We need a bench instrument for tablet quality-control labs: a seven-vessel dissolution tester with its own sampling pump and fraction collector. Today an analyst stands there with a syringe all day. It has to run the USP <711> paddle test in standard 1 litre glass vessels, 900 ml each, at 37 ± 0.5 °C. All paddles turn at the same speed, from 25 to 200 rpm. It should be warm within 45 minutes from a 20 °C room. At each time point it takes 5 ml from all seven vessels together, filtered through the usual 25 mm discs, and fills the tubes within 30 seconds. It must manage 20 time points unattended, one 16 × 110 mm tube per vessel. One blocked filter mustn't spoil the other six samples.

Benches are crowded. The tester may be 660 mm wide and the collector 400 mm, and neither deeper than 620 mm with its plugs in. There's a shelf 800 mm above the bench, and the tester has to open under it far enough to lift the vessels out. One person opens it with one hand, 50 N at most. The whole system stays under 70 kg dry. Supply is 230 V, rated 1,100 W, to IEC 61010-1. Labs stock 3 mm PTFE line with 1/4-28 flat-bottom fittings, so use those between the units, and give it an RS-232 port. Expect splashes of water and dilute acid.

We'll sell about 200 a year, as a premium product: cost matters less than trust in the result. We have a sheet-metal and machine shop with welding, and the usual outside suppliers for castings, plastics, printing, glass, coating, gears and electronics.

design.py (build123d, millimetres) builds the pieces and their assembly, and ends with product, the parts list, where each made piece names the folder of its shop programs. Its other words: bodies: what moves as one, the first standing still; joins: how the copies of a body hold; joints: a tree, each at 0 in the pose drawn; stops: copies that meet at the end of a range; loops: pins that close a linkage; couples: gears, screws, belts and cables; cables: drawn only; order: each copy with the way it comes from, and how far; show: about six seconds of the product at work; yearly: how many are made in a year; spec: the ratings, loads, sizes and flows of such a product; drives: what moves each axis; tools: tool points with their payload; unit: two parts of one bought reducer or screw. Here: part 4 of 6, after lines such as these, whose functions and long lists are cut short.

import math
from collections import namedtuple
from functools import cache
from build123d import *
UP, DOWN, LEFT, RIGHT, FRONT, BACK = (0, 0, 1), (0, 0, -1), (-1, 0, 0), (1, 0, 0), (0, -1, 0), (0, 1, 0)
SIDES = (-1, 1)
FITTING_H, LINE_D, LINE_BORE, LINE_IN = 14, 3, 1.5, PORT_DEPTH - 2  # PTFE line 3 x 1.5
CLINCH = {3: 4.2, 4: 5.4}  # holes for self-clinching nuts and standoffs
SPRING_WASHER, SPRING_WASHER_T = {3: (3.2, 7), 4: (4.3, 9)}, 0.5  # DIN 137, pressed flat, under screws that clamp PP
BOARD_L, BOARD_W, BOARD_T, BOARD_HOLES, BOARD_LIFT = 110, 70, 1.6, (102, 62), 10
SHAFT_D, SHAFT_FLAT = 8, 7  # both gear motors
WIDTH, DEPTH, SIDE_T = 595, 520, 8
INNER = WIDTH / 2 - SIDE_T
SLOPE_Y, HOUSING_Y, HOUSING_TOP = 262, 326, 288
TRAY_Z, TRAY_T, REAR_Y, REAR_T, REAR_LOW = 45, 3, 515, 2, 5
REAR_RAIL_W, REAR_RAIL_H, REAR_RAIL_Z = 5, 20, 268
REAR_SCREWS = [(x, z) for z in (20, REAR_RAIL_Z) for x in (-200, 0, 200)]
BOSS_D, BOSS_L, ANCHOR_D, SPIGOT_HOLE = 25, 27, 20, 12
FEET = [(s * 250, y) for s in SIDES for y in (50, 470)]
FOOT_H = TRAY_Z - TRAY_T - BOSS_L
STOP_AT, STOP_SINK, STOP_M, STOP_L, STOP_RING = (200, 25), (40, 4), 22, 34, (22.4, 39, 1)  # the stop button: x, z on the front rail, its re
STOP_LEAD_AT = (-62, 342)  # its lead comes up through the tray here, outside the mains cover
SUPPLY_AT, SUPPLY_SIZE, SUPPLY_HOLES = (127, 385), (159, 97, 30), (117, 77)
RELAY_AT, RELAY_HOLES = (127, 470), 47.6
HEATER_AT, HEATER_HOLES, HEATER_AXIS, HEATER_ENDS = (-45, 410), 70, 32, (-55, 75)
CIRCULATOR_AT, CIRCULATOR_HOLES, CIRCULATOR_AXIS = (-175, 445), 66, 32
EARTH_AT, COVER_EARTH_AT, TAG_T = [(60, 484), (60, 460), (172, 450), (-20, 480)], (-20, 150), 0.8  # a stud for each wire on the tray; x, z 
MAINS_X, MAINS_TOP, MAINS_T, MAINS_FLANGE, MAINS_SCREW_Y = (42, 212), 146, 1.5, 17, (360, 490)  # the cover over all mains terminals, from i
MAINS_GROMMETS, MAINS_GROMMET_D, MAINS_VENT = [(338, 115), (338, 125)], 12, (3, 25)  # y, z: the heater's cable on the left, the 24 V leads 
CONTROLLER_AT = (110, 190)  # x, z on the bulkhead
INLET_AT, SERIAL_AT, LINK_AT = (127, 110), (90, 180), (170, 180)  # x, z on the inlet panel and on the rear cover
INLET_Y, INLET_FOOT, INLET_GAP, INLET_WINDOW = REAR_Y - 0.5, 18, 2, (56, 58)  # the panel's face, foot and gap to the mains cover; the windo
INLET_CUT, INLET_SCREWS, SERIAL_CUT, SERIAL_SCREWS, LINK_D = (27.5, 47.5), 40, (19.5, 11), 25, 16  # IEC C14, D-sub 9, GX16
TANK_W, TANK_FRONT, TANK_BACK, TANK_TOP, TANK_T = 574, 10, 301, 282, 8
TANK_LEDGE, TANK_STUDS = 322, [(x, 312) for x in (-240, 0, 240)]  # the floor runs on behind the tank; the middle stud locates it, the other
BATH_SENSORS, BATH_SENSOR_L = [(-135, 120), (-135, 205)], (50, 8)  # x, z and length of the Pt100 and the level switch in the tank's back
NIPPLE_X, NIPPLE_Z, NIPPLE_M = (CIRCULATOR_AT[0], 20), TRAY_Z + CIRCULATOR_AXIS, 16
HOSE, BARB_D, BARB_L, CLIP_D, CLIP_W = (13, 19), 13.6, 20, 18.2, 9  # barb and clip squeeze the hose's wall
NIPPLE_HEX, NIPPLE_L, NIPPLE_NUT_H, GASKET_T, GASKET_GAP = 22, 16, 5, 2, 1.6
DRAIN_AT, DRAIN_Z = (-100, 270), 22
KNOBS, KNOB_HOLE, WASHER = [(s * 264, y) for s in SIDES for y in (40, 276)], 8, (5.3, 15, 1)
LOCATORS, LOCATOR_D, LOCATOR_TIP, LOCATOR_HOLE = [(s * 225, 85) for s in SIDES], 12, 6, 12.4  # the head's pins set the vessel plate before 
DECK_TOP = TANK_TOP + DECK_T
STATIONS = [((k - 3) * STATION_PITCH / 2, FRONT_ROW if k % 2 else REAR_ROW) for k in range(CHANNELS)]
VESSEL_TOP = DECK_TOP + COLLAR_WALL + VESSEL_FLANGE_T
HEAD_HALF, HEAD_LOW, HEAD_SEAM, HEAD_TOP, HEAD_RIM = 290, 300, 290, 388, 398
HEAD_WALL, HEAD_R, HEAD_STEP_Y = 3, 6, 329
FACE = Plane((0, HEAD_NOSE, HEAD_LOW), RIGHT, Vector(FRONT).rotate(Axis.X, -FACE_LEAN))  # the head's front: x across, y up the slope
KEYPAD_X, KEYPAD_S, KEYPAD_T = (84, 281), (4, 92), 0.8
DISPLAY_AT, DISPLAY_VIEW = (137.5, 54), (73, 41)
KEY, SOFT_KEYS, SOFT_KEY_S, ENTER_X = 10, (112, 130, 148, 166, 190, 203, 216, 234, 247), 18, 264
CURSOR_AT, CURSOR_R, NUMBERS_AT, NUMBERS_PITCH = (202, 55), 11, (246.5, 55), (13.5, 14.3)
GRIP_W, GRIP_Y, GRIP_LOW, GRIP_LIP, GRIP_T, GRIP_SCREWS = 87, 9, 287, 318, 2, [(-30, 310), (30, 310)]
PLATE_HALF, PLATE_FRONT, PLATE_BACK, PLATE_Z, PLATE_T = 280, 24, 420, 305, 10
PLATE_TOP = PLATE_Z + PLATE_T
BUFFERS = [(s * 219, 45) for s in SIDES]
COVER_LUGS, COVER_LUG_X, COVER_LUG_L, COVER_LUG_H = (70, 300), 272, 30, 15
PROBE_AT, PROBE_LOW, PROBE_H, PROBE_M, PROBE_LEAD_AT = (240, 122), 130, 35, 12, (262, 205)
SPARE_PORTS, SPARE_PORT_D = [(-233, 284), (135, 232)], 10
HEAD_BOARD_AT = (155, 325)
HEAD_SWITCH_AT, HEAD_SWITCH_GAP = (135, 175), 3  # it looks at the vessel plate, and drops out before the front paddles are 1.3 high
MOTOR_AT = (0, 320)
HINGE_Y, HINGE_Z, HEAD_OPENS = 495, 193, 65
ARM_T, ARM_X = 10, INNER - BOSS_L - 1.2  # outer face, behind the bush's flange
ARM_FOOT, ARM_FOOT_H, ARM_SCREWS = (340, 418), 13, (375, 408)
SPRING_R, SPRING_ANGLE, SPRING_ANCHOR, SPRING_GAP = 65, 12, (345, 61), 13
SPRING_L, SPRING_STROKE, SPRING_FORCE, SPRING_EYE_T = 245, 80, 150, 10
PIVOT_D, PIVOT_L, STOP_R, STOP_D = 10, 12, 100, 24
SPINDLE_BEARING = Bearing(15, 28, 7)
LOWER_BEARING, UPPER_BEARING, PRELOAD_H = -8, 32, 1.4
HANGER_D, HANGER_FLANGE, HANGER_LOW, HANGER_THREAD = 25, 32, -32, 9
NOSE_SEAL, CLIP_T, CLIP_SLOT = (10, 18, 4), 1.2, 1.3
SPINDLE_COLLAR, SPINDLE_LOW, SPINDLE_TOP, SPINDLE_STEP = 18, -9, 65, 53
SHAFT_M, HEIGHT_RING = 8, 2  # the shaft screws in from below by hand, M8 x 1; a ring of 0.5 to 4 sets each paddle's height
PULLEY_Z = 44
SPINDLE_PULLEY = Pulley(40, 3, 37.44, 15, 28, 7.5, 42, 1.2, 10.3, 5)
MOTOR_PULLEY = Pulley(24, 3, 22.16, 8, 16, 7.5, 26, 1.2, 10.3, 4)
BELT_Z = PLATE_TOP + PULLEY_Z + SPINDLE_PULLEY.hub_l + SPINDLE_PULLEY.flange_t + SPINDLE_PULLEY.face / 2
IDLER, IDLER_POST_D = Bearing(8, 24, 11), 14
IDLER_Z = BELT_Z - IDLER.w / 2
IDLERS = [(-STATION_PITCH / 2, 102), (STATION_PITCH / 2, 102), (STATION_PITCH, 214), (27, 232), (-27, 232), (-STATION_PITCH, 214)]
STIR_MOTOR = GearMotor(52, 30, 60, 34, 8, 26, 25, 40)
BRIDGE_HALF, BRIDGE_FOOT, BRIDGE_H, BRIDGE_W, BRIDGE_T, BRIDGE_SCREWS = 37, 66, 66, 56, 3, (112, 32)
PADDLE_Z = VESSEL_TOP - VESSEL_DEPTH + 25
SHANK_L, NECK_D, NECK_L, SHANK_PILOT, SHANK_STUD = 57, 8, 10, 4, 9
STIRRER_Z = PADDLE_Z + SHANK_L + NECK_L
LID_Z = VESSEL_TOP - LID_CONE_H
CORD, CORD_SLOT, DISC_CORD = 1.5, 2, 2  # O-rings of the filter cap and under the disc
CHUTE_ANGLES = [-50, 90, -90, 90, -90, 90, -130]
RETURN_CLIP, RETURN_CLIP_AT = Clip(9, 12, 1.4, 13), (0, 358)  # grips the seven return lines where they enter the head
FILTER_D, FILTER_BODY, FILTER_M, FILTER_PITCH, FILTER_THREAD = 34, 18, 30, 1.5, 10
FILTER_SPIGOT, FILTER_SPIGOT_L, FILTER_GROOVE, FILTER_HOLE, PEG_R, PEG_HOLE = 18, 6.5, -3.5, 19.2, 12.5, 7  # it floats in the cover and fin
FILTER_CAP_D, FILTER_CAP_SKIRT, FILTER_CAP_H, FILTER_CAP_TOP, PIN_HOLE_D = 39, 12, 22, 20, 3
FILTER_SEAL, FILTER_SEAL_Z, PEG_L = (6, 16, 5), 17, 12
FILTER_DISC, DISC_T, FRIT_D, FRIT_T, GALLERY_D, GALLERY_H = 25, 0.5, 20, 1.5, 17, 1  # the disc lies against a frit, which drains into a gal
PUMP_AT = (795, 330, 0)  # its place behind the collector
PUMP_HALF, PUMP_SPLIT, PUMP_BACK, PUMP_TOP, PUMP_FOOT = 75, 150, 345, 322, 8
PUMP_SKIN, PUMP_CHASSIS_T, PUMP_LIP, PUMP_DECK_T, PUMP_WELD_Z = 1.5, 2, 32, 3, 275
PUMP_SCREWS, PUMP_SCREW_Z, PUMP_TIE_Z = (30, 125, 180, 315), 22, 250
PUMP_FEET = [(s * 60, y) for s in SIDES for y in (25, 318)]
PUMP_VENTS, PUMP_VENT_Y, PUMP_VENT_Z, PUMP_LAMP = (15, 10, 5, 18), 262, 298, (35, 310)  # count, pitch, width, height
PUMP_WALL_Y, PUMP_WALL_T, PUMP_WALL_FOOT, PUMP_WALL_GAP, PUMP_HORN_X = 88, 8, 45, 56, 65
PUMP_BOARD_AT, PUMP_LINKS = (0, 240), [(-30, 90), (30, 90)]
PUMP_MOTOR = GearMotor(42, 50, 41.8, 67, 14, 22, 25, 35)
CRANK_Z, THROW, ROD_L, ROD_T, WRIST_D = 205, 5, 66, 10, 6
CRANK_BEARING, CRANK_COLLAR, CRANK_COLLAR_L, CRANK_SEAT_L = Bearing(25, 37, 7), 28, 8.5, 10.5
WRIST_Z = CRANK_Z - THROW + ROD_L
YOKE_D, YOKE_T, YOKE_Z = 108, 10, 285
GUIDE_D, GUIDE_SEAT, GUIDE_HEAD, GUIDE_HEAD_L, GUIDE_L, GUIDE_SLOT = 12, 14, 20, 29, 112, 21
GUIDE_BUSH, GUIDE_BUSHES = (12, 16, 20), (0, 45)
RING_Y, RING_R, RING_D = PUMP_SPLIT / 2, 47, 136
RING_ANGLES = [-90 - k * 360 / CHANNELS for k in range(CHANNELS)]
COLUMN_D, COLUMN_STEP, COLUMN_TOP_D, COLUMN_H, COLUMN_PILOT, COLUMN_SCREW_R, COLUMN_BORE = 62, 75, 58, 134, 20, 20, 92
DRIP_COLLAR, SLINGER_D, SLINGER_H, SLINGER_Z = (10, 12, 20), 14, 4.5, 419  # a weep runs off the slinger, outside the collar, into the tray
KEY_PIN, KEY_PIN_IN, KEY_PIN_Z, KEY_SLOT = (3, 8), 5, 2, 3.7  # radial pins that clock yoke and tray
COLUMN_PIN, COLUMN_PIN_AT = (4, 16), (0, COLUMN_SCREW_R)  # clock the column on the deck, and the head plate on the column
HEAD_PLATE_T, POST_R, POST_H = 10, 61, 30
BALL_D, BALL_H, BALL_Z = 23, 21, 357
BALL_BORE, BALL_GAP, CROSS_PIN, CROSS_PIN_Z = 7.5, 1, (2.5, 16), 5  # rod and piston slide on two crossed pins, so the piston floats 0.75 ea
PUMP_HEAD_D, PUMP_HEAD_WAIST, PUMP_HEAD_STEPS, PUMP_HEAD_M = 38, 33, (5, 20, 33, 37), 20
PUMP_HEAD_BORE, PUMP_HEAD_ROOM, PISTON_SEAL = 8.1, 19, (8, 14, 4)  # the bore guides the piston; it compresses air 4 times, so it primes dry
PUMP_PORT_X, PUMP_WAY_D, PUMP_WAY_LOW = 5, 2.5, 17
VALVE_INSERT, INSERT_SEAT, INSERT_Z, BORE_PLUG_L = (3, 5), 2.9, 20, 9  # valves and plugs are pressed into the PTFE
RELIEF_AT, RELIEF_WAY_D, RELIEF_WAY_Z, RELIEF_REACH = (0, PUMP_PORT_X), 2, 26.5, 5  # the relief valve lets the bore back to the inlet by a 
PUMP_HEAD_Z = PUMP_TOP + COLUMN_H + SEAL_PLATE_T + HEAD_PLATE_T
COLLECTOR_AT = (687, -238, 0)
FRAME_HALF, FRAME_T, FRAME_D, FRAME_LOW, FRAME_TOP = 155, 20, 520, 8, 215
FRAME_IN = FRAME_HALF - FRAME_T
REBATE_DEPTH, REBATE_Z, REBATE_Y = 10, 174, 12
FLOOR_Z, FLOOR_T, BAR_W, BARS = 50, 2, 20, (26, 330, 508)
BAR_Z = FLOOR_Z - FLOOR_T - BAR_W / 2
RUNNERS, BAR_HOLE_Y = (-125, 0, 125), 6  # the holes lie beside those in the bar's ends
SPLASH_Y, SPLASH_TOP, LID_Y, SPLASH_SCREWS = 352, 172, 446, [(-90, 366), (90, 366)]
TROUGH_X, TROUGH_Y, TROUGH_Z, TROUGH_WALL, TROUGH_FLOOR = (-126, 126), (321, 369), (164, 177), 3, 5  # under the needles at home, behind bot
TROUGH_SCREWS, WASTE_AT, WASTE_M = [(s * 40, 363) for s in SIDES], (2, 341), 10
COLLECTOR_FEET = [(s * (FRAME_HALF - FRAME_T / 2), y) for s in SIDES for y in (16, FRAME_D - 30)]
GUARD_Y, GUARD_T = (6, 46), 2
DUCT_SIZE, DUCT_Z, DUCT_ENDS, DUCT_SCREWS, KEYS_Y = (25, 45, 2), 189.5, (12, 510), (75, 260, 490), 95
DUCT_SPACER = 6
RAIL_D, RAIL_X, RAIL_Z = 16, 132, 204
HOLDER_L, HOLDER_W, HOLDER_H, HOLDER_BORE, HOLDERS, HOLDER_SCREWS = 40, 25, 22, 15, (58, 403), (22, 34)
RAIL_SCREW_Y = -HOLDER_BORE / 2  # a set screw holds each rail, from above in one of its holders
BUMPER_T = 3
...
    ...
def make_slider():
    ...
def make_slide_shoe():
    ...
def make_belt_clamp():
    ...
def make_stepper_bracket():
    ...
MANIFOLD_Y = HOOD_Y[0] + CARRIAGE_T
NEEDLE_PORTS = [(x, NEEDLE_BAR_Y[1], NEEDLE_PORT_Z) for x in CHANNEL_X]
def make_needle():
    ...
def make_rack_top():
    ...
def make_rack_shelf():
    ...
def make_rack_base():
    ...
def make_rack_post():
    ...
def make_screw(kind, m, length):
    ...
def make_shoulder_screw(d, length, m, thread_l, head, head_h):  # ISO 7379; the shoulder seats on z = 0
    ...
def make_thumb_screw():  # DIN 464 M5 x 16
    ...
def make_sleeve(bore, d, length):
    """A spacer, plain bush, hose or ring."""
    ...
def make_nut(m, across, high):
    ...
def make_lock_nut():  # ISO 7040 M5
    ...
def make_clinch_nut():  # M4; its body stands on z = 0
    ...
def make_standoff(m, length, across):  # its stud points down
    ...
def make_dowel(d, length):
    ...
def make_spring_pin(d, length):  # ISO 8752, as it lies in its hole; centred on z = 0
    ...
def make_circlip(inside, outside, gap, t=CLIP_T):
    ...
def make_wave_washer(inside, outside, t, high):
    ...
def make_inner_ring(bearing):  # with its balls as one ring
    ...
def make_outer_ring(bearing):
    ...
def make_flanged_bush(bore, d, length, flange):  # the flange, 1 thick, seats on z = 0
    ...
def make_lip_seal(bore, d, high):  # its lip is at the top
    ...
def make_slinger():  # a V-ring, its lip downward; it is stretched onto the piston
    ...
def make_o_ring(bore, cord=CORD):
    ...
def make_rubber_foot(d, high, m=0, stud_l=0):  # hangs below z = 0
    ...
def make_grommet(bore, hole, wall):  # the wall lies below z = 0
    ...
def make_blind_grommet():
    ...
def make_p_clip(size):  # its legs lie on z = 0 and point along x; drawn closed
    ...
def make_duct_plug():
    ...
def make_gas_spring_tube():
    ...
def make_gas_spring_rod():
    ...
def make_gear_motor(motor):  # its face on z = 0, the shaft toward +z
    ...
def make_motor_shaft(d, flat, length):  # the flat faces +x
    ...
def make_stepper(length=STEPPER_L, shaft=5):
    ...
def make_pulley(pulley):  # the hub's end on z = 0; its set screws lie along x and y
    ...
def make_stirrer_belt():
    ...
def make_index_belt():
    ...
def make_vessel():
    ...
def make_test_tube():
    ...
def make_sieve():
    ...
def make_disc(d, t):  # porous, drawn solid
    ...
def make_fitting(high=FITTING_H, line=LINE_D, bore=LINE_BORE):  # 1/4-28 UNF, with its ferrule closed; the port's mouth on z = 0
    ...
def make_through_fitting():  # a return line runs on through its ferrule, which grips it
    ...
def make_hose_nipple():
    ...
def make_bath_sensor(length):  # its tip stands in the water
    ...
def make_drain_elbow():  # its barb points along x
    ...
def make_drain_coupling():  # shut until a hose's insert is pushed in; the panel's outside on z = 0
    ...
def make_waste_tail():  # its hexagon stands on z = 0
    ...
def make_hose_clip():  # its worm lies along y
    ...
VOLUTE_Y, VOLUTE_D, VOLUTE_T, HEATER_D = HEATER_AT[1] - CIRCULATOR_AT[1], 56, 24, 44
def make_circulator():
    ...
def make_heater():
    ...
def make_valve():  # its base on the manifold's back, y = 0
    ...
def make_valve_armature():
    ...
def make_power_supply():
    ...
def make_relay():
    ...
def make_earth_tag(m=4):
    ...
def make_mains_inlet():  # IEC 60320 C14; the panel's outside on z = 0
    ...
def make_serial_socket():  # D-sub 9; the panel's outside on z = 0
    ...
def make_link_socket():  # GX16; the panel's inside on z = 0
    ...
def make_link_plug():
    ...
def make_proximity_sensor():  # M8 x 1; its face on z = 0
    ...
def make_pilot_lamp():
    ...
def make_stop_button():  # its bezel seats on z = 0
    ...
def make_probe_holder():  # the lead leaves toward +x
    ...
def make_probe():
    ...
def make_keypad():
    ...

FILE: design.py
def make_function_keys():
    with BuildPart() as keys:
        extrude(panel(Plane.XY.offset(KEYPAD_T), (KEY, KEY), [(x, SOFT_KEY_S) for x in SOFT_KEYS], 1), 0.4)
        with BuildSketch(Plane.XY.offset(KEYPAD_T)):
            with Locations(CURSOR_AT), PolarLocations(CURSOR_R, 4):
                RectangleRounded(KEY, KEY, 1, rotation=45)
        extrude(amount=0.4)
    return keys.part


def make_number_keys():
    with BuildPart() as keys:
        with BuildSketch(Plane.XY.offset(KEYPAD_T)):
            with Locations(NUMBERS_AT), GridLocations(*NUMBERS_PITCH, 3, 4):
                RectangleRounded(KEY + 1, KEY + 1, 1)
            with Locations((ENTER_X, SOFT_KEY_S)):
                RectangleRounded(KEY + 7, KEY + 1, 1)
        extrude(amount=0.4)
    return keys.part


DISPLAY_T = 9.2


def make_display():  # its frame's face on z = 0
    with BuildPart() as display:
        extrude(panel(Plane.XY, (83, 50)), DISPLAY_T, DOWN)
        extrude(panel(Plane.XY.offset(-DISPLAY_T), (93, 70)), BOARD_T)
    return display.part


def make_key_strip():
    with BuildPart() as strip:
        extrude(panel(Plane.XY, (DUCT_SIZE[0] - 7, 84), r=2), KEYPAD_T)
        extrude(panel(Plane.XY, (12, 18), [(0, 24 * k) for k in (-1, 0, 1)], 2), KEYPAD_T + 0.4)
    return strip.part

# ================================================================ places
PUMP, COLLECTOR = Pos(PUMP_AT), Pos(COLLECTOR_AT)
AXIS = PUMP * Pos(0, RING_Y, 0)  # the pump's column
PANEL = Location(FACE)
OVER = Rot(180, 0, 0)
HUBS = [Pos(x, y, PLATE_TOP) for x, y in STATIONS]
TURNED = [Rot(0, 0, a) for a in CHUTE_ANGLES]
PISTONS = [AXIS * Pos(x, y, 0) * Rot(0, 0, a) for (x, y), a in zip(RING, RING_ANGLES)]
REAR_FACE = REAR_Y + REAR_T
MOTOR_Z = PLATE_TOP + BRIDGE_H + BRIDGE_T
FILTER_TOP = HEAD_TOP + FILTER_BODY + FILTER_CAP_H
DISC_TOP = HEAD_TOP + FILTER_BODY + FILTER_THREAD
PUMP_HEAD_TOP = PUMP_HEAD_Z + PUMP_HEAD_STEPS[-1]
ARM_IN_X = ARM_X - ARM_T
SPRING_X = ARM_IN_X - SPRING_GAP - SPRING_EYE_T / 2 - 0.3
SPRING_WAY = Vector(0, SPRING_ANCHOR[0] - SPRING_PIN[0], SPRING_ANCHOR[1] - SPRING_PIN[1]).normalized()
SPRING_SHUT = math.dist(SPRING_PIN, SPRING_ANCHOR)
SPRING_SEATS = [at((s * ARM_IN_X, *p), (-s, 0, 0)) for p in (SPRING_PIN, SPRING_ANCHOR) for s in SIDES]
HINGE_SEATS = [(s, p) for p in ((HINGE_Y, HINGE_Z), STOP_PIN) for s in SIDES]
CRANK_Y = RING_Y + CRANK_BEARING.w / 2 + CRANK_COLLAR_L
PUMP_MOTOR_Y = PUMP_WALL_Y + PUMP_WALL_T
INDEX_PULLEY_X = INDEX_BELT_X - INDEX_PULLEY.face / 2 - INDEX_PULLEY.flange_t - INDEX_PULLEY.hub_l
INDEX_IDLER = INDEX_PULLEY._replace(hub_l=0, bore=9)
INDEX_IDLER_X, INDEX_IDLER_W = INDEX_PULLEY_X + INDEX_PULLEY.hub_l, INDEX_PULLEY.face + 2 * INDEX_PULLEY.flange_t
INDEX_SPACER = FRAME_IN + REBATE_DEPTH - INDEX_IDLER_X - INDEX_IDLER_W
DUCT_X = -FRAME_HALF - DUCT_SIZE[0] / 2
STEPPER_POST_L = FRAME_IN - STEPPER_X - CARRIAGE_T
P_CLIP = COLLECTOR * at((HOOD_HALF, MANIFOLD_Y + MANIFOLD_T / 2, HOOD_SCREWS[1] + HOOD_CLIP.reach), RIGHT, DOWN)
BOND = COLLECTOR * at(upright(HOOD_Y[0], MANIFOLD_SCREWS)[0], FRONT) * Rot(0, 0, BOND_ANGLE)
TUBE_TOP = RACK_Z + RACK_BASE_T + math.sqrt(TUBE_D**2 - TUBE_SEAT**2) / 2 - TUBE_D / 2 + TUBE_L
RACKS = [COLLECTOR * Pos(s * RACK_X, 0, 0) for s in SIDES]
SHIFT_MOTOR = COLLECTOR * at((SHIFT_CHEEKS[1] + SHIFT_T, SHIFT_Y, SHIFT_Z), LEFT, FRONT)
BOARDS = {  # where their standoffs start
    "controller": at((CONTROLLER_AT[0], HOUSING_Y, CONTROLLER_AT[1]), BACK),
    "head": Pos(*HEAD_BOARD_AT, PLATE_TOP),
    "pump": PUMP * Pos(*PUMP_BOARD_AT, PUMP_FOOT),
    "collector": COLLECTOR * Pos(*COLLECTOR_BOARD_AT, FLOOR_Z - FLOOR_T),
    "carriage": COLLECTOR * at((CARRIAGE_BOARD_AT[0], HOOD_Y[1] - CARRIAGE_T, CARRIAGE_BOARD_AT[1]), FRONT)}
INLET = at((INLET_AT[0], INLET_Y, INLET_AT[1]), BACK, LEFT)
SERIAL = at((SERIAL_AT[0], REAR_FACE, SERIAL_AT[1]), BACK, LEFT)
LINKS = [at((LINK_AT[0], REAR_Y, LINK_AT[1]), BACK), *[PUMP * at((x, PUMP_REAR - PUMP_CHASSIS_T, z), BACK) for x, z in PUMP_LINKS],
         COLLECTOR * at((COLLECTOR_LINK[0], FRAME_D - FLOOR_T, COLLECTOR_LINK[1]), BACK)]
SENSORS = [Pos(*HEAD_SWITCH_AT, DECK_TOP + HEAD_SWITCH_GAP), COLLECTOR * Pos(*HOME_AT, SLIDER_LOW - 1.5) * OVER,
           COLLECTOR * at((SHIFT_FLANGE_X + SHIFT_HOME_GAP, *SHIFT_HOME_AT), RIGHT)]
EARTHS = [*[Pos(p) for p in on(TRAY_Z, EARTH_AT)], at((COVER_EARTH_AT[0], REAR_Y, COVER_EARTH_AT[1]), FRONT, LEFT)]
MAINS_PORTS = [at((x + s * MAINS_T, *p), (s, 0, 0)) for s, x, p in zip(SIDES, MAINS_X, MAINS_GROMMETS)]
TANK_PORTS = [*[at((x, TANK_BACK + GASKET_GAP, z), BACK) for x, z in BACK_PORTS], at((*DRAIN_AT, TRAY_Z - GASKET_GAP), DOWN, BACK)]
DRAIN = at((DRAIN_AT[0], REAR_Y, DRAIN_Z), BACK)
STOP = at((STOP_AT[0], STOP_SINK[1], STOP_AT[1]), FRONT)
HOSES = [  # start, way, length: bath to circulator, heater to bath, circulator to heater, drain
    ((NIPPLE_X[0], TANK_BACK + 12, NIPPLE_Z), BACK, HEATER_AT[1] - VOLUTE_T / 2 - 2 - TANK_BACK - 12),
    ((NIPPLE_X[1], TANK_BACK + 12, NIPPLE_Z), BACK, HEATER_AT[1] - HEATER_D / 2 - 2 - TANK_BACK - 12),
    ((CIRCULATOR_AT[0] + VOLUTE_D / 2 + 2, HEATER_AT[1], NIPPLE_Z), RIGHT, HEATER_AT[0] + HEATER_ENDS[0] - CIRCULATOR_AT[0] - VOLUTE_D / 2 - 4),
    ((DRAIN_AT[0], DRAIN_AT[1] + 15, DRAIN_Z), BACK, REAR_Y - DRAIN_AT[1] - 30)]


def ports(k):
    """The five colour-coded ports of a channel: filter head, pump in and out, valve in and back."""
    return [Pos(*STATIONS[k], FILTER_TOP), *[PISTONS[k] * Pos(-s * PUMP_PORT_X, 0, PUMP_HEAD_TOP) for s in SIDES],
            *[COLLECTOR * at((CHANNEL_X[k], MANIFOLD_Y, z), FRONT) for z in (INLET_Z, RETURN_Z)]]


def outlet_ports(k):
    """A channel's two ports in the hood: out of the manifold, and into the needle bar."""
    return COLLECTOR * at((CHANNEL_X[k], NEEDLE_Y, MANIFOLD_Z[0]), DOWN), COLLECTOR * at(NEEDLE_PORTS[k], BACK)


def screws(kind, m, length, points, way=UP, frame=Location()):
    """Screws whose heads bear at the points and look along way."""
    return [frame * at(p, way) * make_screw(kind, m, length) for p in points]


def side_screws(kind, m, length, x, points, frame):
    """The same screws from the left and from the right."""
    return [one for s in SIDES for one in screws(kind, m, length, [(s * x, *p) for p in points], (s, 0, 0), frame)]


def set_screw(pulley, place, length, way, tip):
    """A pulley's set screw, with its tip at this distance from the axis."""
    return place * at(Vector(way) * (tip + length) + (0, 0, pulley.hub_l / 2), way) * make_screw("ISO4026", pulley.screw, length)


if __name__ == "__main__":
    side_member, boss, spring_anchor, hinge_arm, tank_end, tank_lug = make_side_member(), make_boss(), make_spring_anchor(), make_hinge_arm(), make_tank_end(), make_tank_lug()
    housing, spindle, shaft, shank, blade, lid = make_spindle_housing(), make_spindle(), make_stirrer_shaft(), make_paddle_shank(), make_paddle_blade(), make_vessel_lid()
    chute, chute_plug, filter_base, filter_cap, idler_post, cover_lug = make_tablet_chute(), make_chute_plug(), make_filter_base(), make_filter_cap(), make_idler_post(), make_cover_lug()
    push_rod, ball, piston, pump_head, drive_board = make_push_rod(), make_ball_coupling(), make_piston(), make_pump_head(), make_drive_board()
    cross_bar, runner, guard, rail, holder, needle = make_cross_bar(), make_runner(), make_rack_guard(), make_rail(), make_rail_holder(), make_needle()
    rack_top, rack_shelf, rack_base, rack_post = make_rack_top(), make_rack_shelf(), make_rack_base(), make_rack_post()
    pivot_boss, spring_stud, locating_pin, collar, hanger, height_ring = make_pivot_boss(), make_spring_stud(), make_locating_pin(), make_vessel_collar(), make_lid_hanger(), make_height_ring()
    vessel, test_tube, sieve, fitting, valve, armature = make_vessel(), make_test_tube(), make_sieve(), make_fitting(), make_valve(), make_valve_armature()
    knob, nipple, hose_clip, sensor, link_socket, link_plug = make_thumb_screw(), make_hose_nipple(), make_hose_clip(), make_proximity_sensor(), make_link_socket(), make_link_plug()
    spring_tube, spring_rod, duct_plug, clinch_nut, earth_tag = make_gas_spring_tube(), make_gas_spring_rod(), make_duct_plug(), make_clinch_nut(), make_earth_tag()
    motor_pulley = Pos(*MOTOR_AT, PLATE_TOP + PULLEY_Z)
    index_pulley = COLLECTOR * at((INDEX_PULLEY_X, INDEX_BELT_Y[1], INDEX_BELT_Z), RIGHT, FRONT)
    stepper = COLLECTOR * at((STEPPER_X, INDEX_BELT_Y[1], INDEX_BELT_Z), RIGHT, FRONT)
    index_idler = COLLECTOR * at((INDEX_IDLER_X, INDEX_BELT_Y[0], INDEX_BELT_Z), RIGHT)
    pump_motor = PUMP * at((0, PUMP_MOTOR_Y, CRANK_Z), FRONT, DOWN)
    crank_bearing = PUMP * at((0, CRANK_Y - CRANK_COLLAR_L, CRANK_Z - THROW), FRONT)
    probe = Pos(*PROBE_AT, HEAD_TOP)
    filter_disc, frit = make_disc(FILTER_DISC, DISC_T), make_disc(FRIT_D, FRIT_T)
    through_fitting, valve_insert, bore_plug = make_through_fitting(), make_sleeve(LINE_BORE, *VALVE_INSERT), make_bore_plug()
    outlet_fitting = make_fitting(OUTLET_FITTING_H, OUTLET_LINE_D, OUTLET_LINE_BORE)

    assembly = Compound(children=[
        # tester: base
        make_tray(),  # Tray-1
        *[Pos(s * (INNER + SIDE_T / 2), 0, 0) * side_member for s in SIDES],  # Side member
        make_front_rail(),  # Front rail-1
        make_bulkhead(),  # Bulkhead-1
        make_inlet_panel(),  # Inlet panel-1
        Pos(0, REAR_Y - REAR_RAIL_W / 2, REAR_RAIL_Z) * make_rear_rail(),  # Rear rail-1
        *[at(p, DOWN) * boss for p in on(TRAY_Z - TRAY_T, FEET)],  # Boss
        *[at((s * INNER, *p), (-s, 0, 0)) * pivot_boss for s, p in HINGE_SEATS],  # Pivot boss
        *[at((s * INNER, *SPRING_ANCHOR), (-s, 0, 0)) * spring_anchor for s in SIDES],  # Spring anchor
        *[Pos(p) * make_rubber_foot(30, FOOT_H, 8, 20) for p in on(FOOT_H, FEET)],  # Tester foot
        STOP * make_sleeve(*STOP_RING),  # Stop ring-1
        STOP * Pos(0, 0, STOP_RING[2]) * make_stop_button(),  # Stop button-1
        STOP * Pos(0, 0, STOP_SINK[1] - SIDE_T) * OVER * make_nut(STOP_M, 27, 3),  # Stop nut-1
        Pos(*STOP_LEAD_AT, TRAY_Z) * make_grommet(4.2, 7, TRAY_T),  # Stop grommet-1
        *[at(p, DOWN) * clinch_nut for p in on(TRAY_Z - TRAY_T, TRAY_SCREWS)],  # Clinch nut
        *[at(p, FRONT) * clinch_nut for p in upright(REAR_Y - TRAY_T, REAR_SCREWS[:3])],  # Clinch nut
        make_rear_cover(),  # Rear cover-1
        *screws("ISO7380", 4, 8, upright(REAR_FACE, REAR_SCREWS), BACK),  # Rear screw
        # tester: heating and supply
        Pos(*SUPPLY_AT, TRAY_Z) * make_power_supply(),  # Power supply-1
        *screws("ISO7380", 3, 6, on(TRAY_Z - TRAY_T, grid(SUPPLY_HOLES, SUPPLY_AT)), DOWN),  # Supply screw
        Pos(*RELAY_AT, TRAY_Z) * make_relay(),  # Heater relay-1
        Pos(*HEATER_AT, TRAY_Z) * make_heater(),  # Flow heater-1
        Pos(*CIRCULATOR_AT, TRAY_Z) * make_circulator(),  # Circulator-1
        *screws("ISO7380", 4, 8, on(TRAY_Z + TRAY_T, TRAY_SCREWS)),  # Tray screw
        make_mains_cover(),  # Mains cover-1
        *[Pos(p) * clinch_nut for p in on(TRAY_Z + MAINS_T, MAINS_SCREWS)],  # Clinch nut
        *screws("ISO7380", 4, 8, on(TRAY_Z - TRAY_T, MAINS_SCREWS), DOWN),  # Mains cover screw
        *[place * make_grommet(8.2, MAINS_GROMMET_D, MAINS_T) for place in MAINS_PORTS],  # Mains grommet
        *[place * Pos(0, 0, -t) * make_dowel(4, 12) for place, t in zip(EARTHS, [TRAY_T] * len(EARTH_AT) + [REAR_T])],  # Earth stud
        *[place * earth_tag for place in EARTHS],  # Earth tag
        *[place * Pos(0, 0, TAG_T) * make_sleeve(4.3, 8, 0.5) for place in EARTHS],  # Toothed washer
        *[place * Pos(0, 0, TAG_T + 0.5) * make_nut(4, 7, 3.2) for place in EARTHS],  # Earth nut
        INLET * make_mains_inlet(),  # Mains inlet-1
        *screws("ISO7380", 3, 10, on(3, pair(INLET_SCREWS)), UP, INLET),  # Inlet screw
        SERIAL * make_serial_socket(),  # Serial socket-1
        *screws("ISO7380", 3, 6, on(1, pair(SERIAL_SCREWS)), UP, SERIAL),  # Serial screw
        *[place * at(p, DOWN, BACK) * make_nut(3, 5.5, 2.4) for place, apart, t in ((INLET, INLET_SCREWS, TRAY_T), (SERIAL, SERIAL_SCREWS, REAR_T)) for p in on(-t, pair(apart))],  # Socket nut
        *[place * nipple for place in TANK_PORTS[:2]],  # Hose nipple
        TANK_PORTS[2] * make_bath_sensor(BATH_SENSOR_L[0]),  # Bath thermometer-1
        TANK_PORTS[3] * make_bath_sensor(BATH_SENSOR_L[1]),  # Level switch-1
        TANK_PORTS[4] * make_drain_elbow(),  # Drain elbow-1
        *[place * Pos(0, 0, -(GASKET_T + GASKET_GAP) / 2) * make_sleeve(NIPPLE_M, NIPPLE_HEX, GASKET_T) for place in TANK_PORTS],  # Tank gasket
        *[place * Pos(0, 0, -GASKET_GAP - TANK_T) * OVER * make_nut(NIPPLE_M, NIPPLE_HEX, NIPPLE_NUT_H) for place in TANK_PORTS],  # Bulkhead nut
        DRAIN * make_drain_coupling(),  # Drain coupling-1
        DRAIN * Pos(0, 0, -TRAY_T) * OVER * make_nut(NIPPLE_M, NIPPLE_HEX, NIPPLE_NUT_H),  # Bulkhead nut
        at(*HOSES[0][:2]) * make_sleeve(*HOSE, HOSES[0][2]),  # Suction hose-1
        at(*HOSES[1][:2]) * make_sleeve(*HOSE, HOSES[1][2]),  # Delivery hose-1
        at(*HOSES[2][:2]) * make_sleeve(*HOSE, HOSES[2][2]),  # Heater hose-1
        at(*HOSES[3][:2]) * make_sleeve(*HOSE, HOSES[3][2]),  # Drain hose-1
        *[at(p, way) * Pos(0, 0, z) * hose_clip for p, way, long in HOSES for z in (2, long - CLIP_W - 2)],  # Hose clip
        # boards and links
        BOARDS["controller"] * Pos(0, 0, BOARD_LIFT) * make_controller_board(),  # Controller board-1
        *[BOARDS[unit] * Pos(0, 0, BOARD_LIFT) * drive_board for unit in ("head", "pump", "collector", "carriage")],  # Drive board
        *[BOARDS[unit] * Pos(p) * make_standoff(3, BOARD_LIFT, 5.5) for unit in ("head", "carriage") for p in grid(BOARD_HOLES)],  # Standoff
        *[BOARDS["carriage"] * at(p, DOWN) * make_nut(3, 5.5, 2.4) for p in on(-CARRIAGE_T, grid(BOARD_HOLES))],  # Standoff nut
        *[BOARDS[unit] * Pos(p) * make_sleeve(3, CLINCH[3], BOARD_LIFT) for unit in ("controller", "pump", "collector") for p in grid(BOARD_HOLES)],  # Clinch standoff
        *[one for face in BOARDS.values() for one in screws("ISO7380", 3, 6, on(BOARD_LIFT + BOARD_T, grid(BOARD_HOLES)), UP, face)],  # Board screw
        *[place * link_socket for place in LINKS],  # Link socket
        *[place * Pos(0, 0, REAR_T) * make_nut(LINK_D, 18, 2) for place in LINKS],  # Link nut
        *[place * link_plug for place in LINKS],  # Link plug
        *[place * sensor for place in SENSORS],  # Proximity sensor
        *[place * make_nut(8, 13, 4) for place in (*[Pos(*HEAD_SWITCH_AT, z) for z in (PLATE_TOP, PLATE_Z - 4)], *[COLLECTOR * Pos(*HOME_AT, z) for z in (SPLASH_TOP, SPLASH_TOP - FLOOR_T - 4)])],  # Sensor nut
        # tester: bath
        Pos(0, 0, TRAY_Z) * make_tank_floor(),  # Tank floor-1
        *[Pos(p) * make_dowel(5, 20) for p in on(TRAY_Z - TRAY_T, TANK_STUDS)],  # Tank stud
        *[Pos(p) * make_sleeve(*WASHER) for p in on(TRAY_Z + TANK_T, TANK_STUDS) + on(DECK_TOP, KNOBS)],  # Large washer
        *[Pos(p) * make_lock_nut() for p in on(TRAY_Z + TANK_T + WASHER[2], TANK_STUDS)],  # Tank nut
        Pos(0, TANK_FRONT, TRAY_Z + TANK_T) * make_tank_front(),  # Tank front-1
        Pos(0, TANK_BACK - TANK_T, TRAY_Z + TANK_T) * make_tank_back(),  # Tank back-1
        *[Pos(s * (TANK_W - TANK_T) / 2, 0, TRAY_Z + TANK_T) * tank_end for s in SIDES],  # Tank end
        *[Pos(x, y, TANK_TOP) * Rot(0, 0, 180 * (x < 0)) * tank_lug for x, y in KNOBS],  # Tank lug
        make_vessel_plate(),  # Vessel plate-1
        *[Pos(p) * knob for p in on(DECK_TOP + WASHER[2], KNOBS)],  # Thumb screw
        *[Pos(p) * collar for p in on(DECK_TOP, STATIONS)],  # Vessel collar
        *[Pos(p) * vessel for p in on(VESSEL_TOP, STATIONS)],  # Vessel
        # tester: hinge
        *[Pos(s * (ARM_X - ARM_T / 2), HINGE_Y, HINGE_Z) * hinge_arm for s in SIDES],  # Hinge arm
        *screws("ISO4762", 6, 20, [(s * (ARM_X - ARM_T / 2), y, PLATE_TOP) for s in SIDES for y in ARM_SCREWS]),  # Arm screw
        *[at((s * ARM_X, HINGE_Y, HINGE_Z), (s, 0, 0)) * make_flanged_bush(PIVOT_D, PIVOT_D + 2, ARM_T, 18) for s in SIDES],  # Hinge bush
        *[at((s * (INNER - BOSS_L), *p), (-s, 0, 0)) * make_shoulder_screw(PIVOT_D, PIVOT_L, 8, 13, 16, 7) for s, p in HINGE_SEATS],  # Hinge pin
        *[at((s * (INNER - BOSS_L), *STOP_PIN), (-s, 0, 0)) * make_sleeve(PIVOT_D, STOP_D, PIVOT_L) for s in SIDES],  # Stop buffer
        *[at((s * SPRING_X, *SPRING_PIN), RIGHT, SPRING_WAY) * spring_tube for s in SIDES],  # Gas spring tube
        *[at((s * SPRING_X, *SPRING_ANCHOR), RIGHT, -SPRING_WAY) * spring_rod for s in SIDES],  # Gas spring rod
        *[place * spring_stud for place in SPRING_SEATS],  # Spring stud
        *[place * Pos(0, 0, SPRING_CLIP_Z) * make_circlip(7, 14, 5.8, 0.9) for place in SPRING_SEATS],  # Spring clip
        *[Pos(p) * make_rubber_foot(25, PLATE_Z - DECK_TOP, 6, 18) for p in on(PLATE_Z, BUFFERS)],  # Head buffer
        *[Pos(p) * locating_pin for p in on(PLATE_Z, LOCATORS)],  # Locating pin
        # tester: spindles
        Pos(0, 0, PLATE_TOP) * make_drive_plate(),  # Drive plate-1
        *[hub * turn * housing for hub, turn in zip(HUBS, TURNED)],  # Spindle housing
        *screws("ISO7380", 4, 16, on(PLATE_Z, HOUSING_SCREWS), DOWN),  # Housing screw
        *[hub * hanger for hub in HUBS],  # Lid hanger
        *[hub * Pos(0, 0, HANGER_LOW) * make_lip_seal(*NOSE_SEAL) for hub in HUBS],  # Spindle seal
        *[hub * Pos(0, 0, LOWER_BEARING - PRELOAD_H) * make_wave_washer(23, 27.6, 0.3, PRELOAD_H) for hub in HUBS],  # Preload washer
        *[hub * Pos(0, 0, z) * make_outer_ring(SPINDLE_BEARING) for z in (LOWER_BEARING, UPPER_BEARING) for hub in HUBS],  # Spindle bearing outer
        *[hub * Pos(0, 0, z) * make_inner_ring(SPINDLE_BEARING) for z in (LOWER_BEARING, UPPER_BEARING) for hub in HUBS],  # Spindle bearing inner
        *[hub * Pos(0, 0, UPPER_BEARING + SPINDLE_BEARING.w) * make_circlip(23.6, 29.4, 5.4) for hub in HUBS],  # Bearing circlip
        *[hub * spindle for hub in HUBS],  # Spindle
        *[hub * Pos(0, 0, PULLEY_Z) * make_pulley(SPINDLE_PULLEY) for hub in HUBS],  # Spindle pulley
        *[set_screw(SPINDLE_PULLEY, hub * Pos(0, 0, PULLEY_Z), 6, way, SPINDLE_BEARING.bore / 2) for way in (RIGHT, BACK) for hub in HUBS],  # Spindle set screw
        *[hub * Pos(0, 0, SPINDLE_STEP - HEIGHT_RING) * height_ring for hub in HUBS],  # Height ring
        *[Pos(p) * shaft for p in on(STIRRER_Z, STATIONS)],  # Stirrer shaft
        *[Pos(p) * shank for p in on(PADDLE_Z, STATIONS)],  # Paddle shank
        *[Pos(p) * blade for p in on(PADDLE_Z, STATIONS)],  # Paddle blade
        *[Pos(p) * sieve for p in on(PADDLE_Z + SHANK_L, STATIONS)],  # Suction sieve
        *[Pos(p) * turn * lid for p, turn in zip(on(LID_Z, STATIONS), TURNED)],  # Vessel lid
        *[Pos(p) * chute for p in on(HEAD_TOP - CHUTE_L, CHUTES)],  # Tablet chute
        *[Pos(p) * chute_plug for p in on(HEAD_TOP, CHUTES)],  # Chute plug
        *[Pos(p) * through_fitting for p in on(PLATE_TOP, RETURNS)],  # Return fitting
        Pos(*RETURN_CLIP_AT, PLATE_TOP) * make_p_clip(RETURN_CLIP),  # Return clip-1
        *screws("ISO7380", 5, 12, on(PLATE_TOP + 2 * RETURN_CLIP.t, [RETURN_CLIP_SCREW])),  # Return clip screw
        # tester: belt drive
        *[Pos(p) * idler_post for p in on(PLATE_TOP, IDLERS)],  # Idler post
        *[Pos(p) * make_inner_ring(IDLER) for p in on(IDLER_Z, IDLERS)],  # Idler inner
        *[Pos(p) * make_outer_ring(IDLER) for p in on(IDLER_Z, IDLERS)],  # Idler roller
        *screws("ISO7380", 5, 10, on(IDLER_Z + IDLER.w, IDLERS)),  # Idler screw
        Pos(*MOTOR_AT, PLATE_TOP) * make_motor_bridge(),  # Motor bridge-1
        *screws("ISO4762", 5, 12, on(PLATE_TOP + BRIDGE_T, grid(BRIDGE_SCREWS, MOTOR_AT))),  # Bridge screw

        Pos(*MOTOR_AT, MOTOR_Z) * OVER * make_gear_motor(STIR_MOTOR),  # Stirrer motor-1
        Pos(*MOTOR_AT, MOTOR_Z) * OVER * make_motor_shaft(SHAFT_D, SHAFT_FLAT, STIR_MOTOR.shaft),  # Stirrer motor shaft-1
        *screws("ISO7380", 4, 10, on(MOTOR_Z - BRIDGE_T, motor_holes(STIR_MOTOR, MOTOR_AT)), DOWN),  # Stirrer motor screw
        motor_pulley * make_pulley(MOTOR_PULLEY),  # Motor pulley-1
        *[set_screw(MOTOR_PULLEY, motor_pulley, 4, way, tip) for way, tip in ((RIGHT, SHAFT_FLAT - SHAFT_D / 2), (BACK, SHAFT_D / 2))],  # Motor set screw
        Pos(0, 0, BELT_Z) * make_stirrer_belt(),  # Stirrer belt-1
        # tester: cover
        make_head_cover(),  # Head cover-1
        *[Pos(p) * make_standoff(4, HEAD_TOP - HEAD_WALL - PLATE_TOP, 7) for p in on(PLATE_TOP, COVER_POSTS)],  # Cover post
        *[Pos(s * COVER_LUG_X, y, PLATE_TOP) * Rot(0, 0, 90 - 90 * s) * cover_lug for s in SIDES for y in COVER_LUGS],  # Cover lug
        *screws("TAPPING", 4.2, 22, [(s * COVER_LUG_X, y, PLATE_Z) for s in SIDES for y in COVER_LUGS], DOWN),  # Cover screw
        PANEL * Pos(0, 0, -HEAD_WALL) * make_recess_plate(),  # Recess plate-1
        make_grip(),  # Grip-1
        *screws("ISO7380", 4, 10, upright(PLATE_FRONT - GRIP_T, GRIP_SCREWS), FRONT),  # Grip screw
        PANEL * make_keypad(),  # Keypad-1
        PANEL * make_function_keys(),  # Function keys-1
        PANEL * make_number_keys(),  # Number keys-1
        PANEL * Pos(*DISPLAY_AT, -HEAD_WALL) * make_display(),  # Display-1
        Pos(*MOTOR_AT, HEAD_TOP) * make_motor_cap(),  # Motor cap-1
        *screws("TAPPING", 2.9, 13, on(HEAD_TOP - HEAD_WALL, CAP_SCREWS), DOWN),  # Cap screw
        *[Pos(p) * filter_base for p in on(HEAD_TOP, STATIONS)],  # Filter base
        *[Pos(p) * OVER * make_circlip(17, 21.8, 3.6) for p in on(HEAD_TOP + FILTER_GROOVE, STATIONS)],  # Filter circlip
        *screws("ISO4762", 3, PEG_L, on(HEAD_TOP, PEGS), DOWN),  # Filter peg
        *[Pos(p) * OVER * make_lip_seal(*FILTER_SEAL) for p in on(HEAD_TOP + FILTER_SEAL_Z + FILTER_SEAL[2], STATIONS)],  # Filter seal
        *[Pos(p) * make_o_ring(27) for p in on(HEAD_TOP + FILTER_BODY + CORD_SLOT / 2, STATIONS)],  # Filter O-ring
        *[Pos(p) * make_o_ring(21, DISC_CORD) for p in on(DISC_TOP - DISC_CORD / 2, STATIONS)],  # Disc O-ring
        *[Pos(p) * filter_disc for p in on(DISC_TOP - DISC_T, STATIONS)],  # Filter disc
        *[Pos(p) * frit for p in on(DISC_TOP, STATIONS)],  # Support frit
        *[Pos(p) * filter_cap for p in on(HEAD_TOP + FILTER_BODY, STATIONS)],  # Filter cap
        probe * Rot(0, 0, 20) * make_probe_holder(),  # Probe holder-1
        probe * make_probe(),  # Temperature probe-1
        probe * Pos(0, 0, -HEAD_WALL) * OVER * make_nut(PROBE_M, 14, 2),  # Probe nut-1
        Pos(*PROBE_LEAD_AT, HEAD_TOP) * make_grommet(4.2, 7, HEAD_WALL),  # Probe grommet-1
        *[Pos(p) * make_blind_grommet() for p in on(HEAD_TOP, SPARE_PORTS)],  # Blind grommet
        # pump: case
        PUMP * make_pump_chassis(),  # Pump chassis-1
        *[PUMP * Pos(p) * make_rubber_foot(18, PUMP_FOOT) for p in on(PUMP_FOOT, PUMP_FEET)],  # Stick-on foot
        *[PUMP * at((s * (PUMP_IN - PUMP_CHASSIS_T), y, PUMP_SCREW_Z), (-s, 0, 0)) * clinch_nut for s in SIDES for y in PUMP_SCREWS],  # Clinch nut
        PUMP * Pos(0, PUMP_WALL_MID, 0) * make_pump_wall(),  # Pump wall-1
        *screws("ISO7380", 5, 12, on(PUMP_FOOT, pair(2 * PUMP_WALL_FOOT, (0, PUMP_WALL_MID))), DOWN, PUMP),  # Wall screw
        PUMP * make_pump_front(),  # Pump front-1
        PUMP * make_pump_hood(),  # Pump hood-1
        PUMP * make_pump_side(),  # Pump side-1
        *side_screws("ISO7380", 4, 6, PUMP_HALF, [*[(y, PUMP_SCREW_Z) for y in PUMP_SCREWS], (PUMP_WALL_MID, PUMP_TIE_Z)], PUMP),  # Pump case screw
        PUMP * Pos(*PUMP_LAMP, PUMP_TOP) * make_pilot_lamp(),  # Pilot lamp-1
        PUMP * Pos(*PUMP_LAMP, PUMP_TOP - PUMP_SKIN) * OVER * make_nut(12, 14, 2),  # Lamp nut-1
        AXIS * Pos(0, 0, PUMP_TOP) * make_pump_deck(),  # Pump deck-1
        *screws("ISO10642", 4, 12, on(PUMP_TOP, pair(2 * PUMP_HORN_X, (0, PUMP_WALL_MID))), UP, PUMP),  # Deck screw
        # pump: drive
        pump_motor * make_gear_motor(PUMP_MOTOR),  # Pump motor-1
        pump_motor * make_motor_shaft(SHAFT_D, SHAFT_FLAT, PUMP_MOTOR.shaft),  # Pump motor shaft-1
        *screws("ISO10642", 4, 14, upright(PUMP_WALL_Y, motor_holes(PUMP_MOTOR, (0, CRANK_Z))), FRONT, PUMP),  # Pump motor screw
        PUMP * at((0, CRANK_Y, CRANK_Z - THROW), FRONT, UP) * make_eccentric(),  # Eccentric-1
        *screws("ISO4026", 5, 12, [(0, CRANK_Y - CRANK_COLLAR_L / 2, CRANK_Z - SHAFT_FLAT + SHAFT_D / 2 - 12)], DOWN, PUMP),  # Eccentric set screw
        crank_bearing * make_inner_ring(CRANK_BEARING),  # Crank bearing inner-1
        crank_bearing * make_outer_ring(CRANK_BEARING),  # Crank bearing outer-1
        crank_bearing * Pos(0, 0, CRANK_BEARING.w) * make_circlip(23.9, 28, 4.2),  # Crank circlip-1
        AXIS * at((0, 0, CRANK_Z - THROW), FRONT, UP) * make_connecting_rod(),  # Connecting rod-1
        AXIS * at((0, -ROD_T / 2, WRIST_Z), BACK) * make_sleeve(WRIST_D + 0.04, WRIST_D + 4, ROD_T),  # Wrist bush-1
        AXIS * at((0, -GUIDE_HEAD / 2, WRIST_Z), BACK) * make_dowel(WRIST_D, GUIDE_HEAD),  # Wrist pin-1
        AXIS * Pos(0, 0, YOKE_Z) * make_guide_rod(),  # Guide rod-1
        AXIS * Pos(0, 0, YOKE_Z) * make_yoke(),  # Yoke-1
        *[place * Pos(0, 0, YOKE_Z + YOKE_T) * push_rod for place in PISTONS],  # Push rod
        *[place * Pos(0, 0, BALL_Z) * ball for place in PISTONS],  # Ball coupling
        *[place * Pos(0, 0, BALL_Z + BALL_GAP) * piston for place in PISTONS],  # Piston
        *[place * at((0, 0, BALL_Z + s * CROSS_PIN_Z), way) * make_spring_pin(*CROSS_PIN) for s, way in zip(SIDES, (RIGHT, BACK)) for place in PISTONS],  # Cross pin
        *[place * Pos(0, 0, SLINGER_Z) * make_slinger() for place in PISTONS],  # Slinger
        *[AXIS * at((d / 2 - KEY_PIN_IN, 0, z + KEY_PIN_Z), RIGHT) * make_dowel(*KEY_PIN) for d, z in ((GUIDE_SEAT, YOKE_Z), (COLUMN_TOP_D, PUMP_TOP + COLUMN_STEP))],  # Key pin
        # pump: column and heads
        AXIS * Pos(0, 0, PUMP_TOP) * make_column(),  # Column-1
        *screws("ISO7380", 5, 12, on(PUMP_UNDER, COLUMN_SCREWS), DOWN, AXIS),  # Column screw
        *[AXIS * Pos(0, 0, PUMP_TOP + z) * make_sleeve(*GUIDE_BUSH) for z in GUIDE_BUSHES],  # Guide bush
        AXIS * Pos(0, 0, PUMP_TOP + COLUMN_STEP) * make_drip_tray(),  # Drip tray-1
        *[AXIS * Pos(*COLUMN_PIN_AT, z) * make_dowel(*COLUMN_PIN) for z in (PUMP_UNDER, PUMP_TOP + COLUMN_H - COLUMN_PIN_IN[1])],  # Column pin
        AXIS * Pos(0, 0, PUMP_TOP + COLUMN_H) * make_seal_plate(),  # Seal plate-1
        AXIS * Pos(0, 0, PUMP_HEAD_Z - HEAD_PLATE_T) * make_head_plate(),  # Head plate-1
        *screws("ISO4762", 5, 20, on(PUMP_HEAD_Z, COLUMN_SCREWS), UP, AXIS),  # Head plate screw
        *[AXIS * Pos(p) * make_standoff(4, POST_H, 7) for p in on(PUMP_HEAD_Z, RING_POSTS)],  # Guard post
        *[place * Pos(0, 0, PUMP_HEAD_Z) * pump_head for place in PISTONS],  # Pump head
        *[place * Pos(0, 0, PUMP_HEAD_Z - HEAD_PLATE_T) * make_lip_seal(*PISTON_SEAL) for place in PISTONS],  # Piston seal
        *[place * Pos(p) * valve_insert for place in PISTONS for p in on(PUMP_HEAD_Z + INSERT_Z, INSERTS[:2])],  # Check valve
        *[place * Pos(*RELIEF_AT, PUMP_HEAD_Z + INSERT_Z) * valve_insert for place in PISTONS],  # Relief valve
        *[place * Pos(*RELIEF_AT, PUMP_HEAD_TOP - BORE_PLUG_L) * bore_plug for place in PISTONS],  # Bore plug
        *[place * Pos(*RELIEF_AT, PUMP_HEAD_Z + RELIEF_WAY_Z) * at(-RELIEF_WAY * RELIEF_REACH, -RELIEF_WAY, UP) * bore_plug for place in PISTONS],  # Bore plug
        # collector: frame
        COLLECTOR * Pos(-FRAME_HALF, 0, 0) * make_left_frame(),  # Left frame-1
        COLLECTOR * Pos(FRAME_HALF, 0, 0) * make_right_frame(),  # Right frame-1
        *[COLLECTOR * Pos(0, y, BAR_Z) * turn * cross_bar for y, turn in zip(BARS, (Rot(0, 0, 0), Rot(0, 0, 180), Rot(90, 0, 0)))],  # Cross bar
        *side_screws("ISO10642", 5, 30, FRAME_HALF, [(y, BAR_Z) for y in BARS], COLLECTOR),  # Frame screw
        *[COLLECTOR * Pos(p) * make_rubber_foot(18, FRAME_LOW) for p in on(FRAME_LOW, COLLECTOR_FEET)],  # Stick-on foot
        COLLECTOR * make_collector_floor(),  # Collector floor-1
        *[COLLECTOR * Pos(x, 0, FLOOR_Z) * runner for x in RUNNERS],  # Runner
        *screws("ISO10642", 4, 25, [(x, y, FLOOR_Z + z) for x in RUNNERS for y, z in RUNNER_HEADS], UP, COLLECTOR),  # Runner screw
        COLLECTOR * make_splash_wall(),  # Splash wall-1
        *[COLLECTOR * Pos(p) * clinch_nut for p in on(FLOOR_Z + FLOOR_T, SPLASH_SCREWS)],  # Clinch nut
        *[COLLECTOR * at(p, DOWN) * clinch_nut for p in on(SPLASH_TOP - FLOOR_T, TROUGH_SCREWS)],  # Clinch nut
        COLLECTOR * make_waste_trough(),  # Waste trough-1
        *[COLLECTOR * Pos(p) * make_sleeve(*SPRING_WASHER[4], SPRING_WASHER_T) for p in on(TROUGH_Z[1], TROUGH_SCREWS)],  # Trough spring washer
        *screws("ISO7380", 4, 10, on(TROUGH_Z[1] + SPRING_WASHER_T, TROUGH_SCREWS), UP, COLLECTOR),  # Trough screw
        COLLECTOR * Pos(*WASTE_AT, TROUGH_Z[0]) * OVER * make_waste_tail(),  # Waste tail-1
        *screws("ISO7380", 4, 8, on(FLOOR_Z - FLOOR_T, SPLASH_SCREWS), DOWN, COLLECTOR),  # Floor screw
        COLLECTOR * make_collector_lid(),  # Collector lid-1
        *screws("ISO7380", 4, 12, LID_SCREWS, BACK, COLLECTOR),  # Lid screw
        COLLECTOR * Pos(*LID_GROMMET, FRAME_TOP) * make_grommet(7, 10, FLOOR_T),  # Lid grommet-1
        *[COLLECTOR * Pos(s * (FRAME_IN - GUARD_T / 2), 0, 0) * guard for s in SIDES],  # Rack guard
        COLLECTOR * Pos(DUCT_X, 0, DUCT_Z) * make_key_duct(),  # Key duct-1
        *[COLLECTOR * at((-FRAME_HALF - DUCT_SIZE[2], y, DUCT_Z), LEFT) * make_sleeve(4.2, DUCT_SPACER, DUCT_SIZE[0] - DUCT_SIZE[2]) for y in DUCT_SCREWS],  # Duct spacer
        *screws("ISO7380", 4, 35, [(-FRAME_HALF - DUCT_SIZE[0], y, DUCT_Z) for y in DUCT_SCREWS], LEFT, COLLECTOR),  # Duct screw
        COLLECTOR * at((-FRAME_HALF, KEY_LEAD_Y, DUCT_Z), RIGHT) * make_grommet(5, 8, DUCT_SIZE[2]),  # Duct grommet-1
        *[COLLECTOR * at((DUCT_X, y, DUCT_Z), (0, s, 0)) * duct_plug for s, y in zip(SIDES, DUCT_ENDS)],  # Duct plug
        COLLECTOR * Pos(DUCT_X, KEYS_Y, DUCT_Z + DUCT_SIZE[1] / 2) * make_key_strip(),  # Key strip-1
        # collector: guides and drive
        *[COLLECTOR * at((s * RAIL_X, HOLDERS[0] - HOLDER_BORE + 0.25, RAIL_Z), BACK) * rail for s in SIDES],  # Rail
        *[COLLECTOR * Pos(s * RAIL_X, y, RAIL_Z) * Rot(90 + 90 * e, 90 - 90 * s, 0) * holder for s in SIDES for e, y in zip(SIDES, HOLDERS)],  # Rail holder
        *side_screws("ISO10642", 5, 20, FRAME_HALF, [(y, RAIL_Z) for y in HOLDER_SCREW_Y], COLLECTOR),  # Holder screw
        *screws("ISO4026", 4, 4, [(s * RAIL_X, y + s * RAIL_SCREW_Y, RAIL_Z + RAIL_D / 2 + 4) for s, y in zip(SIDES, HOLDERS[::-1])], UP, COLLECTOR),  # Rail set screw
        *[COLLECTOR * at((RAIL_X, y, RAIL_Z), (0, -e, 0)) * make_sleeve(RAIL_D - 0.5, 22, BUMPER_T) for e, y in zip(SIDES, HOLDERS)],  # Bumper
        COLLECTOR * Pos(RAIL_X, SLIDER_Y, RAIL_Z) * make_slider(),  # Slider-1
        COLLECTOR * Pos(-RAIL_X, SLIDER_Y, RAIL_Z) * make_slide_shoe(),  # Slide shoe-1
        *[COLLECTOR * at((RAIL_X, SLIDER_Y + e * SLIDER_L / 2, RAIL_Z), (0, e, 0)) * make_flanged_bush(*SLIDER_BUSH, 24) for e in SIDES],  # Slider bush
        COLLECTOR * Pos(0, SLIDER_Y, SLIDER_LOW) * make_belt_clamp(),  # Belt clamp-1
        *screws("ISO7380", 4, 12, [(SLIDER_SCREW_X, SLIDER_Y + s * CLAMP_SCREWS / 2, SLIDER_LOW - CLAMP_T) for s in SIDES], DOWN, COLLECTOR),  # Clamp screw
        COLLECTOR * make_stepper_bracket(),  # Stepper bracket-1
        *[COLLECTOR * at((FRAME_IN, *p), LEFT) * make_standoff(4, STEPPER_POST_L, 7) for p in STEPPER_POSTS],  # Stepper post
        *screws("ISO7380", 4, 8, [(STEPPER_X, *p) for p in STEPPER_POSTS], LEFT, COLLECTOR),  # Bracket screw
        stepper * make_stepper(),  # Stepper-1
        stepper * make_motor_shaft(5, 4.5, 24),  # Stepper shaft-1
        *screws("ISO7380", 3, 6, on(CARRIAGE_T, grid((STEPPER_HOLES, STEPPER_HOLES))), UP, stepper),  # Stepper screw
        index_pulley * make_pulley(INDEX_PULLEY),  # Index pulley-1
        *[set_screw(INDEX_PULLEY, index_pulley, 4, way, tip) for way, tip in ((RIGHT, 2), (BACK, 2.5))],  # Index set screw
        index_idler * make_pulley(INDEX_IDLER),  # Index idler-1
        index_idler * make_sleeve(5, INDEX_IDLER.bore - 0.4, INDEX_IDLER_W),  # Index idler inner-1
        index_idler * Pos(0, 0, INDEX_IDLER_W) * make_sleeve(5.3, 8, INDEX_SPACER),  # Idler spacer-1
        *screws("ISO4762", 5, 20, [(0, 0, 0)], DOWN, index_idler),  # Index idler screw
        COLLECTOR * at((INDEX_BELT_X, 0, INDEX_BELT_Z), RIGHT) * make_index_belt(),  # Index belt-1
